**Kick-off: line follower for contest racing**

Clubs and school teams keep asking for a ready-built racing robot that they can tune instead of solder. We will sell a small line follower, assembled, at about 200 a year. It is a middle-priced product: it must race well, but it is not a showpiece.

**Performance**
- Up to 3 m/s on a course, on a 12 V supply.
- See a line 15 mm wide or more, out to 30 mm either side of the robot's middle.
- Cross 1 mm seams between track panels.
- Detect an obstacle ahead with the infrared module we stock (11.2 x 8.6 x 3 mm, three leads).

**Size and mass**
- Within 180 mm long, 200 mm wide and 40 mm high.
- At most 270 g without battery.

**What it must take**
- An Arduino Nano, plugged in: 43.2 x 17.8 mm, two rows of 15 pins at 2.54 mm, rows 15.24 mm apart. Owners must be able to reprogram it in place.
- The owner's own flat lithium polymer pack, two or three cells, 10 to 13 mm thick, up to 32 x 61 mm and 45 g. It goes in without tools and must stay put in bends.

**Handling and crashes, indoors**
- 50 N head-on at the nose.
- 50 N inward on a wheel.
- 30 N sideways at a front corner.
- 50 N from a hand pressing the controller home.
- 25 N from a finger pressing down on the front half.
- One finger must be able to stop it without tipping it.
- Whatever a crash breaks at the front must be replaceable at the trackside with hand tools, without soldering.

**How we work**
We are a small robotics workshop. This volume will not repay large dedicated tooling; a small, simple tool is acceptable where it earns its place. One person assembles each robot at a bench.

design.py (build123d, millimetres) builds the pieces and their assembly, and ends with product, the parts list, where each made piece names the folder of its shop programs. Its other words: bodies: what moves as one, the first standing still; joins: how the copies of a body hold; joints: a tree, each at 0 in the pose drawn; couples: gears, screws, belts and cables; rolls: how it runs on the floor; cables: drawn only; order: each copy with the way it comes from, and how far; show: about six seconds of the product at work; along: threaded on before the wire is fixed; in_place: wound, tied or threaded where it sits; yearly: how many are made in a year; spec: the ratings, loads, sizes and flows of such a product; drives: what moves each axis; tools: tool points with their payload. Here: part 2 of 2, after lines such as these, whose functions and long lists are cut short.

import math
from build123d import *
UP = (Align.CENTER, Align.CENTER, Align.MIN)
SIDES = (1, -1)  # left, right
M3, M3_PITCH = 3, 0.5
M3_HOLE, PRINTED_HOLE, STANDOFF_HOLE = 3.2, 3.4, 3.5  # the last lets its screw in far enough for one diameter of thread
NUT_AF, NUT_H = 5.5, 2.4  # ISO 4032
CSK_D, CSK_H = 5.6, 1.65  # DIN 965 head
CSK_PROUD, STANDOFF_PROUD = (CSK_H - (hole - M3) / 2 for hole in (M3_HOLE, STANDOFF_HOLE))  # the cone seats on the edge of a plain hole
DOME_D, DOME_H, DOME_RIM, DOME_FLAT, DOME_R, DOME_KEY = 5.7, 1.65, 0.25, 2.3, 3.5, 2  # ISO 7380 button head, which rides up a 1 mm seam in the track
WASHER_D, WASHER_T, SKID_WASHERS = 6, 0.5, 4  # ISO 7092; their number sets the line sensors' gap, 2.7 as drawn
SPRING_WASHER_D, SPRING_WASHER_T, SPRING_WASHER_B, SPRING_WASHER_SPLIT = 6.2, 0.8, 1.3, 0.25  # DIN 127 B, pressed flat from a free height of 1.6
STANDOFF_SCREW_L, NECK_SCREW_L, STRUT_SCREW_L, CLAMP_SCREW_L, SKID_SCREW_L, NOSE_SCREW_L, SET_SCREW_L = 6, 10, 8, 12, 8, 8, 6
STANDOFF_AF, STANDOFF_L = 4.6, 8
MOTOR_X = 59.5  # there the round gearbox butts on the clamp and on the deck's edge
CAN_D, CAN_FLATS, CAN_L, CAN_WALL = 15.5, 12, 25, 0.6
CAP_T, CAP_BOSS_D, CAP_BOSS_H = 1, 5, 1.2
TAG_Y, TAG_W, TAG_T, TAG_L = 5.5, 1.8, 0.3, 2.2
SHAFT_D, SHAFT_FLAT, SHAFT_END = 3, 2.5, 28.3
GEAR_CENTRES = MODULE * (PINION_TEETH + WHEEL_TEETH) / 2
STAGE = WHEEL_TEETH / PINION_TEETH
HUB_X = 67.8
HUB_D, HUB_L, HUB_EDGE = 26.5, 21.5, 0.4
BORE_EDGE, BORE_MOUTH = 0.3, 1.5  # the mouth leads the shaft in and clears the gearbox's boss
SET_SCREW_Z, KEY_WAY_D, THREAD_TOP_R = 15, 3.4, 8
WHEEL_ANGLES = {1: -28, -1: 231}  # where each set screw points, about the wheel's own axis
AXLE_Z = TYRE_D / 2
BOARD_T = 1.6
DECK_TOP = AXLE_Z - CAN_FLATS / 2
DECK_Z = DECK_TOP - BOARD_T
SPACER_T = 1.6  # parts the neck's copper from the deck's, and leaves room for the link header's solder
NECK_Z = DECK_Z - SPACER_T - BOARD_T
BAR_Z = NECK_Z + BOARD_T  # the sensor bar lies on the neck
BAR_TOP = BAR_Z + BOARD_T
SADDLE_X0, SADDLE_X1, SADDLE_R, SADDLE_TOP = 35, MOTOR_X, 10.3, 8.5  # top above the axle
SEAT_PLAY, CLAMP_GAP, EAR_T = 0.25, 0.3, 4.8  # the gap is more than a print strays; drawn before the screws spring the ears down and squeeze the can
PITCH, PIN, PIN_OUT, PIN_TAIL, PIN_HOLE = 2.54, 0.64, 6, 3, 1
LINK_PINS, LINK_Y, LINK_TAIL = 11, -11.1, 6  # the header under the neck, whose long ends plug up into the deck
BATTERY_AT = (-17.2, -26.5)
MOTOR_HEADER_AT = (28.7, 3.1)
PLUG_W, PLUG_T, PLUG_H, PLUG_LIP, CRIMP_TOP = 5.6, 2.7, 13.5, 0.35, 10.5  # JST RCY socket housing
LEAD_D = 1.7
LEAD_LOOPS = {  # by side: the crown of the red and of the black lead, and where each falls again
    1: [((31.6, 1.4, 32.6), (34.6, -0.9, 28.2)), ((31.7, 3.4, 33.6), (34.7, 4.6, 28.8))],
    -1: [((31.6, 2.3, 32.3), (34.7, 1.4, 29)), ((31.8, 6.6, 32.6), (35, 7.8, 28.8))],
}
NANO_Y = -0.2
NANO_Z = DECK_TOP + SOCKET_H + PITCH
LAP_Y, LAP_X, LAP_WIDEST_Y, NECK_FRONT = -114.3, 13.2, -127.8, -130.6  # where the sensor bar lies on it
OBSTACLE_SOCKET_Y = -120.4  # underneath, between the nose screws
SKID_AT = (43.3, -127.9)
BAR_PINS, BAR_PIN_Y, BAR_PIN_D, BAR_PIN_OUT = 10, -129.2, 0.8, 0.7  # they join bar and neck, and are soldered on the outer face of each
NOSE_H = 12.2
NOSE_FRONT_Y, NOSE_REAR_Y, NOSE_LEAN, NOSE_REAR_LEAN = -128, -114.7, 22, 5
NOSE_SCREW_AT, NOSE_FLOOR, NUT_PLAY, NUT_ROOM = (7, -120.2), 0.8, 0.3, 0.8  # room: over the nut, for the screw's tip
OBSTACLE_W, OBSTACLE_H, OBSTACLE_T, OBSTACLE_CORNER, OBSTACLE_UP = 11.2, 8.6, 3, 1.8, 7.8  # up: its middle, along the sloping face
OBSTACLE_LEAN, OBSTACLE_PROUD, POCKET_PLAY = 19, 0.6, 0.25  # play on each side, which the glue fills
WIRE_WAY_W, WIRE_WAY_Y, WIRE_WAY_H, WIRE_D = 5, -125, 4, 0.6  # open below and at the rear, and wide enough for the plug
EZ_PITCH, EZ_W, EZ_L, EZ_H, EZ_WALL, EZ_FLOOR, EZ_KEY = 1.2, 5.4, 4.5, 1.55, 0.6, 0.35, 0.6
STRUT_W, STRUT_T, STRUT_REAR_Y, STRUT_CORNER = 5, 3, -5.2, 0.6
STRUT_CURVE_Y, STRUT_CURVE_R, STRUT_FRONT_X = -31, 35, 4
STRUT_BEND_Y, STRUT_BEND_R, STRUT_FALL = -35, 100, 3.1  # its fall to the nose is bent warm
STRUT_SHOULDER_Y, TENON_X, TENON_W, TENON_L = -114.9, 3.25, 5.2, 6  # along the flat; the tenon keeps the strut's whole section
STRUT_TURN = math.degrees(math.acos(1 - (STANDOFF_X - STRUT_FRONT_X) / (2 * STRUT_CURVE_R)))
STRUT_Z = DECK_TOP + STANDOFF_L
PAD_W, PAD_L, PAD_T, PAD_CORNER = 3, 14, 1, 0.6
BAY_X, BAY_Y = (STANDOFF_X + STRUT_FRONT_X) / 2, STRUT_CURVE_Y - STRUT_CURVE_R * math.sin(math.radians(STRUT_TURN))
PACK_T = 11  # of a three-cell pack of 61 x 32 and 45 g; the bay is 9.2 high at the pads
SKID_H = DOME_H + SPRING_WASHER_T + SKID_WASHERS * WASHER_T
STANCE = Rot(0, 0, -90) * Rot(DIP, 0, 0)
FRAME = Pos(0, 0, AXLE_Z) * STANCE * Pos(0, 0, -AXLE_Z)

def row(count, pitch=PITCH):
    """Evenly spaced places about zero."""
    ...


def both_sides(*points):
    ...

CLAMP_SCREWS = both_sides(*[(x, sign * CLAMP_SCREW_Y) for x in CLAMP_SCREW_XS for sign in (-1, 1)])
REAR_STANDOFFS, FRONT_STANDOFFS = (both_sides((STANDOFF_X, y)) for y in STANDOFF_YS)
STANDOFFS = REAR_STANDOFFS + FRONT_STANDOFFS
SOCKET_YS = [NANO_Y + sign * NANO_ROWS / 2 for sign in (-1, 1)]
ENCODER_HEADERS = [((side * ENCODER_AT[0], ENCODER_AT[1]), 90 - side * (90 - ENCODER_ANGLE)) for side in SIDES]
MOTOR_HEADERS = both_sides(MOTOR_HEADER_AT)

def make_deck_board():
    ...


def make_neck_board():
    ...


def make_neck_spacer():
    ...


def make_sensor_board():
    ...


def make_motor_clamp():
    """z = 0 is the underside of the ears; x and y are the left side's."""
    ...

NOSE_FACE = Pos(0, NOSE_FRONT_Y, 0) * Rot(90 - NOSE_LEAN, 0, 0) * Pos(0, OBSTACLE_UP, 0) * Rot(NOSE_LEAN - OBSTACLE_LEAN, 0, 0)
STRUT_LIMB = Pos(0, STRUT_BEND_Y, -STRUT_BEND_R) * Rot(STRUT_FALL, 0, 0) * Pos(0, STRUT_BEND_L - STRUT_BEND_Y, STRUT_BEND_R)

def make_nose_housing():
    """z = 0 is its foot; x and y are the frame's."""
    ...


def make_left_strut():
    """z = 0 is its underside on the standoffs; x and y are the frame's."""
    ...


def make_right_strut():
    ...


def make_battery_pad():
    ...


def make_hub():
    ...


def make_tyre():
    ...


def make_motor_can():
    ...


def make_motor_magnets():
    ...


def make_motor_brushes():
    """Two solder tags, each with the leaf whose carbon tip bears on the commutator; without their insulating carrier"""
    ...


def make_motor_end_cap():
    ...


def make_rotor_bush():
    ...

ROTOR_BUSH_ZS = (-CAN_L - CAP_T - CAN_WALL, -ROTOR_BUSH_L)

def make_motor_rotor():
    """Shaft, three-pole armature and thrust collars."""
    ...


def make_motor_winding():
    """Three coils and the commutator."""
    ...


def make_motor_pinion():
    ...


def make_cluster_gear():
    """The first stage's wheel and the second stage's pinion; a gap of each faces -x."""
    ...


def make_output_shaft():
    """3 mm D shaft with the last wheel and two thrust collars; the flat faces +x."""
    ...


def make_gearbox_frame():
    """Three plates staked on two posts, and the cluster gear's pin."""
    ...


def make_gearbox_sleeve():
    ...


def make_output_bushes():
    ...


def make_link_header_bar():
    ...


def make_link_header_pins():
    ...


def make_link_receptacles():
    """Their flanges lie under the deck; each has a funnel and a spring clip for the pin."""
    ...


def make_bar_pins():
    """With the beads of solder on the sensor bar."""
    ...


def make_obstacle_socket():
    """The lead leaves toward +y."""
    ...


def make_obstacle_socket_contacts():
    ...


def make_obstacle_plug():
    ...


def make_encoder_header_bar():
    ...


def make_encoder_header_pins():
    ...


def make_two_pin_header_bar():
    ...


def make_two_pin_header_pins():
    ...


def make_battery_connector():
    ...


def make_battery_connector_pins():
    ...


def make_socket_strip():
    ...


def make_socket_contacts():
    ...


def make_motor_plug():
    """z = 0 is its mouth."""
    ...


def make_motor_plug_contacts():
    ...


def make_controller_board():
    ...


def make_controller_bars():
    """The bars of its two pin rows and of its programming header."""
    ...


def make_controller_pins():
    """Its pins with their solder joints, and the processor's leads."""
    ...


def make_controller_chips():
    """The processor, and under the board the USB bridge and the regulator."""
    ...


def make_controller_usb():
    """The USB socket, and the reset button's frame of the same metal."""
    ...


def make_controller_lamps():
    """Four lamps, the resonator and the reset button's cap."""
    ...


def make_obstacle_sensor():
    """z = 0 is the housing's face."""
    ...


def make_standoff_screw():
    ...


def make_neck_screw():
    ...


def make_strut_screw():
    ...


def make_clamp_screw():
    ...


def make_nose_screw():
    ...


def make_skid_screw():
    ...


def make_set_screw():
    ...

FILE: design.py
def tapped_hexagon(across_flats, height):
    with BuildPart() as hexagon:
        Cylinder(0.59 * across_flats, height, align=UP)
        chamfer(hexagon.edges().filter_by(GeomType.CIRCLE), 0.08 * across_flats)
        with BuildSketch():
            RegularPolygon(across_flats / 2, 6, major_radius=False)
        extrude(amount=height, mode=Mode.INTERSECT)
        Hole(M3 / 2)
    return hexagon.part


def make_nut():
    return tapped_hexagon(NUT_AF, NUT_H)


def make_standoff():
    return tapped_hexagon(STANDOFF_AF, STANDOFF_L)


def make_washer():
    with BuildPart() as washer:
        Cylinder(WASHER_D / 2, WASHER_T, align=UP)
        Hole(M3_HOLE / 2)
    return washer.part


def make_spring_washer():
    with BuildPart() as washer:
        Cylinder(SPRING_WASHER_D / 2, SPRING_WASHER_T, align=UP)
        Hole(SPRING_WASHER_D / 2 - SPRING_WASHER_B)
        with Locations(Pos(SPRING_WASHER_D / 2, 0, SPRING_WASHER_T / 2) * Rot(30, 0, 0)):
            Box(SPRING_WASHER_D / 2, SPRING_WASHER_SPLIT, 4 * SPRING_WASHER_T, mode=Mode.SUBTRACT)
    return washer.part


# ---------------------------------------------------------------- places


def on_frame(x, y, z, turn=0):
    return FRAME * Pos(x, y, z) * Rot(0, 0, turn)


def from_below(x, y, z):
    return FRAME * Pos(x, y, z) * Rot(180, 0, 0)


def on_axle(side, x, turn=0):
    """z outward along the axle; unturned, y points up."""
    return FRAME * Plane((side * x, 0, AXLE_Z), x_dir=(0, side, 0), z_dir=(side, 0, 0)).location * Rot(0, 0, turn)


def point(x, y, z):
    return list((FRAME * Pos(x, y, z)).position)


def way(x, y, z):
    return list((STANCE * Pos(x, y, z)).position)


MOTORS = [on_axle(side, MOTOR_X) for side in SIDES]
WHEELS = [on_axle(side, HUB_X, WHEEL_ANGLES[side]) for side in SIDES]
SHAFTS = [on_axle(side, MOTOR_X, WHEEL_ANGLES[side]) for side in SIDES]
CLUSTERS = [on_axle(side, MOTOR_X) * Pos(GEAR_CENTRES, 0, 0) * Rot(0, 0, -STAGE * WHEEL_ANGLES[side]) for side in SIDES]
ROTORS = [on_axle(side, MOTOR_X, STAGE**2 * WHEEL_ANGLES[side]) for side in SIDES]
CONTROLLER = on_frame(0, NANO_Y, NANO_Z)
PLUGS = [on_frame(x, y, DECK_TOP + PITCH, 90) for x, y in MOTOR_HEADERS]
OBSTACLE_SOCKET = on_frame(0, OBSTACLE_SOCKET_Y, NECK_Z) * Rot(0, 180, 0)
PADS = [on_frame(0, 0, STRUT_Z) * STRUT_LIMB * Pos(side * BAY_X, BAY_Y, -PAD_T) * Rot(0, 0, -side * STRUT_TURN) for side in SIDES]

if __name__ == "__main__":
    can, magnets, end_cap, brushes, rotor_bush = make_motor_can(), make_motor_magnets(), make_motor_end_cap(), make_motor_brushes(), make_rotor_bush()
    rotor, winding, pinion, cluster, shaft = make_motor_rotor(), make_motor_winding(), make_motor_pinion(), make_cluster_gear(), make_output_shaft()
    gearbox, sleeve, output_bushes = make_gearbox_frame(), make_gearbox_sleeve(), make_output_bushes()
    clamp, hub, tyre, pad = make_motor_clamp(), make_hub(), make_tyre(), make_battery_pad()
    socket, contacts, plug, plug_contacts = make_socket_strip(), make_socket_contacts(), make_motor_plug(), make_motor_plug_contacts()
    encoder_bar, encoder_pins, short_bar, short_pins = make_encoder_header_bar(), make_encoder_header_pins(), make_two_pin_header_bar(), make_two_pin_header_pins()
    standoff_screw, neck_screw, strut_screw, clamp_screw = make_standoff_screw(), make_neck_screw(), make_strut_screw(), make_clamp_screw()
    skid_screw, nose_screw, set_screw = make_skid_screw(), make_nose_screw(), make_set_screw()
    nut, washer, spring_washer, standoff = make_nut(), make_washer(), make_spring_washer(), make_standoff()
    assembly = Compound(children=[
        on_frame(0, 0, DECK_Z) * make_deck_board(),  # Deck board-1
        on_frame(0, 0, DECK_Z - SPACER_T) * make_neck_spacer(),  # Neck spacer-1
        on_frame(0, 0, NECK_Z) * make_neck_board(),  # Neck board-1
        on_frame(0, 0, BAR_Z) * make_sensor_board(),  # Sensor board-1
        on_frame(0, BAR_PIN_Y, BAR_TOP) * make_bar_pins(),  # Bar pins-1
        from_below(0, LINK_Y, DECK_Z) * make_link_receptacles(),  # Link receptacles-1
        from_below(0, LINK_Y, NECK_Z) * make_link_header_bar(),  # Link header bar-1
        from_below(0, LINK_Y, NECK_Z) * make_link_header_pins(),  # Link header pins-1
        *[on_frame(0, y, DECK_TOP) * socket for y in SOCKET_YS],  # Socket strip
        *[on_frame(0, y, DECK_TOP) * contacts for y in SOCKET_YS],  # Socket contacts
        *[on_frame(*at, DECK_TOP, angle) * encoder_bar for at, angle in ENCODER_HEADERS],  # Encoder header bar
        *[on_frame(*at, DECK_TOP, angle) * encoder_pins for at, angle in ENCODER_HEADERS],  # Encoder header pins
        on_frame(*BATTERY_AT, DECK_TOP, 90) * make_battery_connector(),  # Battery connector-1
        on_frame(*BATTERY_AT, DECK_TOP, 90) * make_battery_connector_pins(),  # Battery connector pins-1
        *[on_frame(x, y, DECK_TOP, 90) * short_bar for x, y in MOTOR_HEADERS],  # Motor header bar
        *[on_frame(x, y, DECK_TOP, 90) * short_pins for x, y in MOTOR_HEADERS],  # Motor header pins
        *[place * plug for place in PLUGS],  # Motor plug
        *[place * plug_contacts for place in PLUGS],  # Motor plug contacts
        CONTROLLER * make_controller_board(),  # Controller board-1
        CONTROLLER * make_controller_bars(),  # Controller bars-1
        CONTROLLER * make_controller_pins(),  # Controller pins-1
        CONTROLLER * make_controller_chips(),  # Controller chips-1
        CONTROLLER * make_controller_usb(),  # Controller USB socket-1
        CONTROLLER * make_controller_lamps(),  # Controller lamps-1
        *[place * can for place in MOTORS],  # Motor can
        *[place * magnets for place in MOTORS],  # Motor magnets
        *[place * end_cap for place in MOTORS],  # Motor end cap
        *[place * brushes for place in MOTORS],  # Motor brushes
        *[place * Pos(0, 0, z) * rotor_bush for place in MOTORS for z in ROTOR_BUSH_ZS],  # Rotor bush
        *[place * rotor for place in ROTORS],  # Motor rotor
        *[place * winding for place in ROTORS],  # Motor winding
        *[place * pinion for place in ROTORS],  # Motor pinion
        *[place * cluster for place in CLUSTERS],  # Cluster gear
        *[place * shaft for place in SHAFTS],  # Output shaft
        *[place * gearbox for place in MOTORS],  # Gearbox frame
        *[place * sleeve for place in MOTORS],  # Gearbox sleeve
        *[place * output_bushes for place in MOTORS],  # Output bushes
        *[on_frame(0, 0, DECK_TOP + CLAMP_GAP, turn) * clamp for turn in (0, 180)],  # Motor clamp
        *[from_below(x, y, DECK_Z - CSK_PROUD) * clamp_screw for x, y in CLAMP_SCREWS],  # Clamp screw
        *[on_frame(x, y, DECK_TOP + CLAMP_GAP + EAR_T) * nut for x, y in CLAMP_SCREWS],  # Clamp nut
        *[place * hub for place in WHEELS],  # Hub
        *[place * tyre for place in WHEELS],  # Tyre
        *[place * Pos(SHAFT_FLAT - SHAFT_D / 2 + SET_SCREW_L, 0, SET_SCREW_Z) * Rot(0, 90, 0) * set_screw for place in WHEELS],  # Set screw
        *[on_frame(x, y, DECK_TOP) * standoff for x, y in STANDOFFS],  # Standoff
        *[from_below(x, y, DECK_Z - STANDOFF_PROUD) * standoff_screw for x, y in FRONT_STANDOFFS],  # Standoff screw
        *[from_below(x, y, NECK_Z - STANDOFF_PROUD) * neck_screw for x, y in REAR_STANDOFFS],  # Neck screw
        on_frame(0, 0, STRUT_Z) * make_left_strut(),  # Left strut-1
        on_frame(0, 0, STRUT_Z) * make_right_strut(),  # Right strut-1
        *[on_frame(x, y, STRUT_Z + STRUT_T + CSK_PROUD) * strut_screw for x, y in STANDOFFS],  # Strut screw
        *[place * pad for place in PADS],  # Battery pad
        on_frame(0, 0, BAR_TOP) * make_nose_housing(),  # Nose housing-1
        on_frame(0, 0, BAR_TOP) * NOSE_FACE * make_obstacle_sensor(),  # Obstacle sensor-1
        OBSTACLE_SOCKET * make_obstacle_socket(),  # Obstacle socket-1
        OBSTACLE_SOCKET * make_obstacle_socket_contacts(),  # Obstacle socket contacts-1
        OBSTACLE_SOCKET * make_obstacle_plug(),  # Obstacle plug-1
        *[on_frame(x, y, BAR_TOP + NOSE_FLOOR) * nut for x, y in both_sides(NOSE_SCREW_AT)],  # Nose nut
        *[from_below(x, y, NECK_Z - CSK_PROUD) * nose_screw for x, y in both_sides(NOSE_SCREW_AT)],  # Nose screw
        *[from_below(x, y, BAR_Z - SKID_H + DOME_H) * skid_screw for x, y in both_sides(SKID_AT)],  # Skid screw
        *[on_frame(x, y, BAR_Z - SKID_H + DOME_H, 90) * spring_washer for x, y in both_sides(SKID_AT)],  # Skid spring washer
        *[on_frame(x, y, BAR_Z - (SKID_WASHERS - k) * WASHER_T) * washer for x, y in both_sides(SKID_AT) for k in range(SKID_WASHERS)],  # Skid washer
        *[on_frame(x, y, BAR_TOP, 30) * nut for x, y in both_sides(SKID_AT)],  # Skid nut
    ])


# ---------------------------------------------------------------- product


def copies(name, *numbers):
    return [f"{name}-{n}" for n in numbers]


def each(name, count):
    return copies(name, *range(1, count + 1))


def bought(name, material, finish, grams, **more):
    return {"bought": name, "material": material, "finish": finish, "grams": grams, **more}


def din_965(length, grams):
    thread = {"male": True, "d": M3, "pitch": M3_PITCH, "from": [0, 0, -CSK_H], "to": [0, 0, -length]}
    return bought(f"countersunk cross-recess screw DIN 965 M3x{length}", "steel", "zinc steel", grams, threads=[thread])


def motor_leads(side):
    """Red to the front tag and black to the rear one, each arching up out of the plug."""
    x, y = MOTOR_HEADER_AT
    top, tag_x = DECK_TOP + PITCH + PLUG_H, MOTOR_X - CAN_L - CAP_T - TAG_L / 2
    leads = []
    for pole, finish, (crown, fall) in zip((-1, 1), ("red plastic", "black plastic"), LEAD_LOOPS[side]):
        pin_y, tag_y, tag_z = y + pole * PITCH / 2, pole * TAG_Y, AXLE_Z + TAG_W / 2
        slant = (tag_y - fall[1]) / (fall[2] - tag_z)
        through = [
            ((x, pin_y, top - PLUG_H + CRIMP_TOP), (0, 0, 1)),
            ((x, pin_y, top + 1.5), (0, 0, 1)),
            (crown, (fall[0] - x, fall[1] - pin_y, 0)),
            (fall, (0, slant / 2, -1)),
            ((SADDLE_X0 - 1.2, (fall[1] + tag_y) / 2, (fall[2] + tag_z) / 2), (-0.15, slant * 1.3, -1)),
            ((tag_x, tag_y, tag_z), (0, 0, -1)),
        ]
        leads.append({"d": LEAD_D, "finish": finish, "through": [["frame", point(side * p[0], *p[1:]), way(side * d[0], *d[1:])] for p, d in through]})
    return leads


def obstacle_leads():
    """Out of the housing's rear, down through the neck's slot, and forward again to the plug."""
    leads, high, low = [], BAR_TOP + WIRE_D * 1.5, NECK_Z - (EZ_FLOOR + EZ_H) / 2
    for x, finish in zip(row(3, EZ_PITCH), ("yellow plastic", "black plastic", "red plastic")):
        start = (Pos(0, 0, BAR_TOP) * NOSE_FACE * Pos(x, 1 - OBSTACLE_H / 2, OBSTACLE_PROUD - OBSTACLE_T)).position
        through = [
            (tuple(start), (0, 3, -1)),
            ((x, LAP_Y, high), (0, 1, 0)),
            ((x, LAP_Y + (high - low) / 2, (high + low) / 2), (0, 0, -1)),
            ((x, LAP_Y, low), (0, -1, 0)),
            ((x, OBSTACLE_SOCKET_Y + EZ_L / 2, low), (0, -1, 0)),
        ]
        leads.append({"d": WIRE_D, "finish": finish, "through": [["frame", point(*p), way(*d)] for p, d in through]})
    return leads


def gearmotor(n):
    parts = ("Motor can", "Motor magnets", "Motor end cap", "Motor brushes", "Motor rotor", "Motor winding", "Motor pinion", "Cluster gear", "Output shaft", "Gearbox frame", "Gearbox sleeve", "Output bushes")
    return [f"{part}-{n}" for part in parts] + copies("Rotor bush", 2 * n - 1, 2 * n)


def put(names, direction, travel):
    return {"put": names, "from": way(*direction), "travel": travel}


GEARMOTOR = "brushed 050 motor with 16 mm spur gearbox 4:1, 12 V, 4000 rpm, 2 A at stall"
NANO = "Arduino Nano 3 controller module"
LINK, SOCKET = "header strip, 11 pins at 2.54 mm, short ends cut flush, 3 A", "socket strip, 15 ways at 2.54 mm, 8.5 mm high, 3 A"
HEADER_3, HEADER_2 = "header strip, 3 pins at 2.54 mm, 3 A", "header strip, 2 pins at 2.54 mm, 3 A"
BATTERY_CONNECTOR = "Amass XT30UPB-M board connector, 2 poles at 5 mm, keyed, 15 A"
PLUG = "JST RCY plug, 2 poles, 3 A, crimped on 22 AWG leads"
EZ_SOCKET = "Molex Pico-EZmate 78171 board socket, 3 poles at 1.2 mm"
DECK_STRIPS = [
    strip for bar, pins, count in (
        ("Socket strip", "Socket contacts", 2), ("Encoder header bar", "Encoder header pins", 2),
        ("Motor header bar", "Motor header pins", 2), ("Battery connector", "Battery connector pins", 1),
    ) for strip in zip(each(bar, count), each(pins, count))
]
STRUTS = ("Left strut-1", "Right strut-1")
THREADS_LOCKED = [
    *zip(each("Set screw", 2), each("Hub", 2)), *zip(each("Clamp screw", 8), each("Clamp nut", 8)),
    *zip(each("Nose screw", 2), each("Nose nut", 2)), *zip(each("Skid screw", 2), each("Skid nut", 2)),
    *zip(each("Neck screw", 2) + each("Standoff screw", 2), each("Standoff", 4)), *zip(each("Strut screw", 4), each("Standoff", 4)),
]
HANDS = [(1, "left", 1), (2, "right", -1)]
ABOVE, BELOW = (0, 0, 1), (0, 0, -1)
ALONG_STRUT = (0, math.cos(math.radians(STRUT_FALL)), math.sin(math.radians(STRUT_FALL)))

product = {
    "name": "Line follower robot",
    "yearly": 200,
    "pieces": {
        "Deck board": {"folder": "deck_board", "material": "FR4", "finish": "#d8261c plastic"},
        "Neck board": {"folder": "neck_board", "material": "FR4", "finish": "#d8261c plastic"},
        "Neck spacer": {"folder": "neck_spacer", "material": "PETG", "finish": "black plastic"},
        "Sensor board": {"folder": "sensor_board", "material": "FR4", "finish": "#d8261c plastic"},
        "Motor clamp": {"folder": "motor_clamp", "material": "PETG", "finish": "black plastic"},
        "Nose housing": {"folder": "nose_housing", "material": "PETG", "finish": "black plastic"},
        "Left strut": {"folder": "left_strut", "material": "PET", "finish": "black plastic"},
        "Right strut": {"folder": "right_strut", "material": "PET", "finish": "black plastic"},
        "Battery pad": {"folder": "battery_pad", "material": "rubber EPDM", "finish": "black rubber"},
        "Hub": {"folder": "hub", "material": "aluminium 6061-T6", "finish": "aluminium",
                "threads": [{"male": False, "d": M3, "pitch": M3_PITCH, "from": [THREAD_TOP_R, 0, SET_SCREW_Z], "to": [BORE_EDGE, 0, SET_SCREW_Z]}]},
        "Tyre": {"folder": "tyre", "material": "silicone", "finish": "black rubber"},
        "Motor can": bought(GEARMOTOR, "steel", "nickel", 5.9),
        "Motor magnets": bought(GEARMOTOR, "neodymium", "dark grey paint", 3.9),
        "Motor end cap": bought(GEARMOTOR, "steel", "nickel", 2.3),
        "Motor brushes": bought(GEARMOTOR, "phosphor bronze", "brass", 0.2),
        "Rotor bush": bought(GEARMOTOR, "sintered bronze", "bronze", 0.1),
        "Motor rotor": bought(GEARMOTOR, "steel", "steel", 4.2),
        "Motor winding": bought(GEARMOTOR, "copper", "copper", 3.7),
        "Motor pinion": bought(GEARMOTOR, "brass", "brass", 0.1),
        "Cluster gear": bought(GEARMOTOR, "steel", "steel", 0.6),
        "Output shaft": bought(GEARMOTOR, "steel", "steel", 1.5),
        "Gearbox frame": bought(GEARMOTOR, "brass", "nickel", 8.7),
        "Gearbox sleeve": bought(GEARMOTOR, "steel", "nickel", 1.2),
        "Output bushes": bought(GEARMOTOR, "sintered bronze", "bronze", 0.6),
        "Controller board": bought(NANO, "FR4", "#2a62a0 plastic", 2.6),
        "Controller bars": bought(NANO, "PBT-GF30", "black plastic", 0.7),
        "Controller pins": bought(NANO, "brass", "tin", 1.8),
        "Controller chips": bought(NANO, "epoxy", "#303032 plastic", 0.5),
        "Controller USB socket": bought(NANO, "steel", "nickel", 1.5),
        "Controller lamps": bought(NANO, "epoxy", "#e2eedc plastic", 0.03),
        "Obstacle sensor": bought("infrared obstacle sensor module, 5 V 15 mA, push-pull output, three leads", "ABS", "black plastic", 0.8),
        "Obstacle plug": bought("Molex Pico-EZmate 78172 plug, 3 poles at 1.2 mm, keyed, crimped on 30 AWG leads", "PA6", "black plastic", 0.03),
        "Obstacle socket": bought(EZ_SOCKET, "PBT-GF30", "black plastic", 0.03),
        "Obstacle socket contacts": bought(EZ_SOCKET, "phosphor bronze", "tin", 0.01),
        "Bar pins": bought("set of 10 tinned brass board pins, 0.8 mm", "brass", "tin", 0.25),
        "Link receptacles": bought("set of 11 solder-in pin receptacles for 0.64 mm square pins, 3 A", "brass", "tin", 0.45),
        "Link header bar": bought(LINK, "PBT-GF30", "#d8261c plastic", 0.22),
        "Link header pins": bought(LINK, "brass", "tin", 0.33),
        "Socket strip": bought(SOCKET, "PBT-GF30", "black plastic", 1.1),
        "Socket contacts": bought(SOCKET, "phosphor bronze", "tin", 0.85),
        "Encoder header bar": bought(HEADER_3, "PBT-GF30", "black plastic", 0.06),
        "Encoder header pins": bought(HEADER_3, "brass", "tin", 0.12),
        "Motor header bar": bought(HEADER_2, "PBT-GF30", "black plastic", 0.04),
        "Motor header pins": bought(HEADER_2, "brass", "tin", 0.08),
        "Battery connector": bought(BATTERY_CONNECTOR, "PA6", "#e6b422 plastic", 0.28),
        "Battery connector pins": bought(BATTERY_CONNECTOR, "brass", "brass", 0.58),
        "Motor plug": bought(PLUG, "PA6", "#e0301e plastic", 0.2),
        "Motor plug contacts": bought(PLUG, "phosphor bronze", "tin", 0.18),
        "Standoff": bought("hexagon standoff M3 x 8, female-female, 4.6 across flats, brass", "brass", "brass", 0.8,
                           threads=[{"male": False, "d": M3, "pitch": M3_PITCH, "from": [0, 0, z], "to": [0, 0, STANDOFF_L / 2]} for z in (0, STANDOFF_L)]),
        "Standoff screw": din_965(STANDOFF_SCREW_L, 0.4),
        "Neck screw": din_965(NECK_SCREW_L, 0.6),
        "Nose screw": din_965(NOSE_SCREW_L, 0.5),
        "Strut screw": din_965(STRUT_SCREW_L, 0.5),
        "Clamp screw": din_965(CLAMP_SCREW_L, 0.7),
        "Clamp nut": {"bought": "ISO4032 M3"},
        "Nose nut": {"bought": "ISO4032 M3"},
        "Skid nut": {"bought": "ISO4032 M3"},
        "Skid screw": {"bought": f"ISO7380 M3x{SKID_SCREW_L}", "finish": "zinc steel"},
        "Skid washer": bought("small washer ISO 7092 M3", "steel", "zinc steel", 0.08),
        "Skid spring washer": bought("spring lock washer M3, DIN 127 B, 3.1 x 6.2 x 0.8", "steel", "zinc steel", 0.11),
        "Set screw": {"bought": f"ISO4026 M3x{SET_SCREW_L}"},
    },
    "bodies": {
        "frame": ["Deck board-1"],
        **{f"{hand} wheel": [f"{part}-{n}" for part in ("Output shaft", "Hub", "Tyre", "Set screw")] for n, hand, _ in HANDS},
        **{f"{hand} cluster": [f"Cluster gear-{n}"] for n, hand, _ in HANDS},
        **{f"{hand} rotor": [f"{part}-{n}" for part in ("Motor rotor", "Motor winding", "Motor pinion")] for n, hand, _ in HANDS},
    },
    "joins": [
        *[[pins, bar, "press"] for bar, pins in DECK_STRIPS],
        *[[pins, "Deck board-1", "solder"] for _, pins in DECK_STRIPS],
        ["Link receptacles-1", "Deck board-1", "solder"],
        ["Link header pins-1", "Link header bar-1", "press"],
        *[[pins, "Neck board-1", "solder"] for pins in ("Link header pins-1", "Obstacle socket contacts-1", "Bar pins-1")],
        ["Bar pins-1", "Sensor board-1", "solder"],
        # Plugs: spring contacts, which a hand pushes on and pulls off, and which latch in their housing
        ["Link header pins-1", "Link receptacles-1", "press"],
        ["Obstacle plug-1", "Obstacle socket-1", "press"],
        *[["Controller pins-1", strip, "press"] for strip in each("Socket contacts", 2)],
        *[[f"Motor plug contacts-{n}", f"{part}-{n}", "press"] for n in (1, 2) for part in ("Motor plug", "Motor header pins")],
        *[[f"Tyre-{n}", f"Hub-{n}", "overmould"] for n in (1, 2)],
        *[[strut, "Nose housing-1", "glue"] for strut in STRUTS],  # methacrylate, which grips PET: housing and struts come off as one, by six screws and a plug
        *[[pad, strut, "glue"] for pad, strut in zip(each("Battery pad", 2), STRUTS)],  # self-adhesive
        ["Obstacle sensor-1", "Nose housing-1", "glue"],  # hot melt: unplugged, it comes out at the front with its lead
        *[[screw, thread, "glue"] for screw, thread in THREADS_LOCKED],  # low-strength threadlocker for use beside plastics, undone with hand tools
    ],
    "joints": [
        {"name": f"{hand} {body}", "type": "hinge", "on": "frame", "moves": f"{hand} {body}", "at": list(places[n - 1].position), "axis": way(1, 0, 0)}
        for n, hand, _ in HANDS for body, places in (("wheel", WHEELS), ("cluster", CLUSTERS), ("rotor", ROTORS))
    ],
    "couples": [
        couple for n, hand, _ in HANDS for couple in (
            {"follows": f"{hand} cluster", "drive": f"{hand} wheel", "ratio": -STAGE, "between": [f"Cluster gear-{n}", f"Output shaft-{n}"]},
            {"follows": f"{hand} rotor", "drive": f"{hand} cluster", "ratio": -STAGE, "between": [f"Motor pinion-{n}", f"Cluster gear-{n}"]},
        )
    ],
    # 7 mN m an ampere at the rotor, 4 to 1 at 80 per cent: 0.45 A rated. The drivers hold the current to 0.75 A, where the tyres slip and the nose
    # still stays down
    "drives": [{"joint": f"{hand} wheel", "by": [f"Motor can-{n}", f"Motor rotor-{n}"], "rated": 0.01, "peak": 0.017, "speed": 4000 * 6} for n, hand, _ in HANDS],
    "rolls": {"along": [-1, 0, 0], "wheels": [[f"{hand} wheel", f"Tyre-{n}"] for n, hand, _ in HANDS]},
    # It has no tool. Its payload is the battery, sold apart: a flat pack 10 to 13 thick and to 32 wide, pushed in across the neck with the struts lifted.
    # Struts and neck spring apart at 6.6 N a mm, and so squeeze it with 5 to 25 N (12 at 11 thick); on rubber and board it takes as much to slide it, and a bend asks 0.5 N
    "tools": [{"on": "Neck board-1", "at": point(0, BAY_Y, NECK_Z + BOARD_T + PACK_T / 2), "payload_kg": 0.045}],
    # Rails
    #   Battery: two or three lithium polymer cells, 12.6 V when full, on the keyed XT30 connector (15 A); 1.7 A at most with both motors at their limit.
    #   Motor rail: the battery through a slow 4 A fuse beside the connector, a transistor against reversed polarity and a P-channel switch,
    #     which the slide switch at the rear edge turns on.
    #   5 V, 1 A: step-down converter from the motor rail, for the controller, sensors, lamps and buzzer.
    # Loads and inputs
    #   Left and right motor: a DRV8874 bridge each, with dead time and cut-outs for shorts and heat (D3, D4 and D6, D7), a two-pin header, and a red and a black 22 AWG lead.
    #     A trimmer sets their current limit, up to 4 A; at 0.75 A a stalled winding takes 3.4 W. They report the limit on D8 (pulled up inside), and the controller stops after a second of it.
    #   Eight line sensors: A0 to A7, through the bar's ten pins, the neck's copper and the eleven-pin header.
    #   Obstacle sensor: three leads to a keyed plug under the neck, then the neck's copper and a resistor to D9.
    #   Start and stop button: D5 (open drain) and both bridges' sleep inputs, so that a press cuts the drives whatever else asks; the controller then keeps them off. The slide switch cuts all.
    #   Socket of the remote start module: D10. Calibration button: D8, read at rest. Selector switches: D4 and D7, read at power-up.
    #   Encoder headers, left empty: D2 and D12, through resistors. RGB lamp: D11. Buzzer: D13.
    #   In place the controller is programmed through its six-pin header, whose lines D11 to D13 nothing else can drive; for USB it is lifted out, since the right motor's plug faces that socket.
    "cables": [*motor_leads(1), *motor_leads(-1), *obstacle_leads()],
    "order": [
        {"put": ["Deck board-1"]},
        *[put(list(strip), ABOVE, 15) for strip in DECK_STRIPS],  # all soldered while the deck's underside is bare
        put(["Link receptacles-1"], BELOW, 8),  # soldered on the deck's top
        {"group": "neck", "steps": [
            {"put": ["Neck board-1"]},
            put(["Obstacle socket-1", "Obstacle socket contacts-1"], BELOW, 5),
            put(["Link header bar-1", "Link header pins-1"], BELOW, 10),  # soldered on the neck's top
            put(["Sensor board-1"], ABOVE, 5),
            put(["Bar pins-1"], ABOVE, 8),  # soldered with two 3.2 pins standing in the nose screws' holes
        ]},
        put(each("Standoff", 4), ABOVE, 20),
        put(each("Standoff screw", 2), BELOW, 10),
        put(["Neck spacer-1"], BELOW, 10),
        put(["@neck"], BELOW, 10),  # plugged on by its link header, which locates it; the screws follow, with play in their holes
        put(each("Neck screw", 2), BELOW, 12),
        *[put(gearmotor(n), ABOVE, 25) for n in (1, 2)],
        put(each("Motor clamp", 2), ABOVE, 25),
        put(each("Clamp screw", 8), BELOW, 15),
        put(each("Clamp nut", 8), ABOVE, 15),
        {"group": "nose", "steps": [
            {"put": ["Nose housing-1"]},
            *[put([f"Nose nut-{n}"], (side, 0, 0), 10) for n, _, side in HANDS],
            put(["Obstacle sensor-1"], (0, -math.cos(math.radians(OBSTACLE_LEAN)), math.sin(math.radians(OBSTACLE_LEAN))), 10),
        ]},
        put(["@nose"], ABOVE, 15),  # the sensor's plug hangs through the neck's open slot
        put(each("Nose screw", 2), BELOW, 10),
        put(["Obstacle plug-1"], BELOW, 5),
        *[step for n, strut in enumerate(STRUTS, 1) for step in (
            {"group": f"strut {n}", "steps": [{"put": [strut]}, put([f"Battery pad-{n}"], BELOW, 5)]},
            {"put": [f"@strut {n}"], "path": [way(*[(TENON_L + 0.5) * v for v in ALONG_STRUT]), way(0, 0, 25)]},
        )],
        put(each("Strut screw", 4), ABOVE, 12),  # to 0.1 N m, which puts 10 MPa in the webs beside the rear holes; threadlocker keeps them
        *[step for n in (1, 2) for step in (
            {"group": f"skid {n}", "steps": [
                {"put": [f"Skid screw-{n}"]},
                put([f"Skid spring washer-{n}"], ABOVE, 12),
                *[put([washer], ABOVE, 12) for washer in each("Skid washer", n * SKID_WASHERS)[-SKID_WASHERS:]],
            ]},
            put([f"@skid {n}"], BELOW, 12),
        )],
        put(each("Skid nut", 2), ABOVE, 10),
        *[step for n, hand, side in HANDS for step in (
            {"group": f"{hand} hub", "steps": [{"put": [f"Hub-{n}"]}, {"put": [f"Tyre-{n}"], "in_place": "poured"}]},  # pressed round the hub in a mould
            put([f"@{hand} hub"], (side, 0, 0), 25),
            {"put": [f"Set screw-{n}"], "from": list(Plane(WHEELS[n - 1]).x_dir), "travel": 20},
        )],
        put([f"Controller {part}-1" for part in ("board", "bars", "pins", "chips", "USB socket", "lamps")], ABOVE, 20),
        *[put([f"Motor plug-{n}", f"Motor plug contacts-{n}"], ABOVE, 20) for n in (1, 2)],
    ],
    "show": [
        {"light": True, "seconds": 0.5},
        {"move": {"roll": 40}, "seconds": 0.8},
        {"move": {"roll": 0}, "seconds": 0.8},
        {"move": {"roll": 300}, "seconds": 2},
        {"move": {"roll": 0}, "seconds": 2},
    ],
    "spec": {
        "size": [160, 180, None], "grams": 240, "volts": 12,
        "loads": [
            {"on": "Nose housing-1", "newtons": 50, "way": way(0, 1, 0), "at": point(0, NOSE_FRONT_Y + 2, BAR_TOP + NOSE_H / 2)},
            {"on": "Sensor board-1", "newtons": 30, "way": way(-1, 0, 0), "at": point(*SKID_AT, BAR_TOP)},
            {"on": "Hub-1", "newtons": 50, "way": way(-1, 0, 0), "at": point(HUB_X + HUB_L, 0, AXLE_Z)},
            {"on": "Controller board-1", "newtons": 50, "way": way(*BELOW), "at": point(0, NANO_Y, NANO_Z + BOARD_T)},
            {"on": "Left strut-1", "newtons": 25, "way": way(*BELOW), "at": point(STRUT_FRONT_X, -85, STRUT_Z)},  # 48 MPa at the tenon's root, where it is bent most
        ],
    },
}
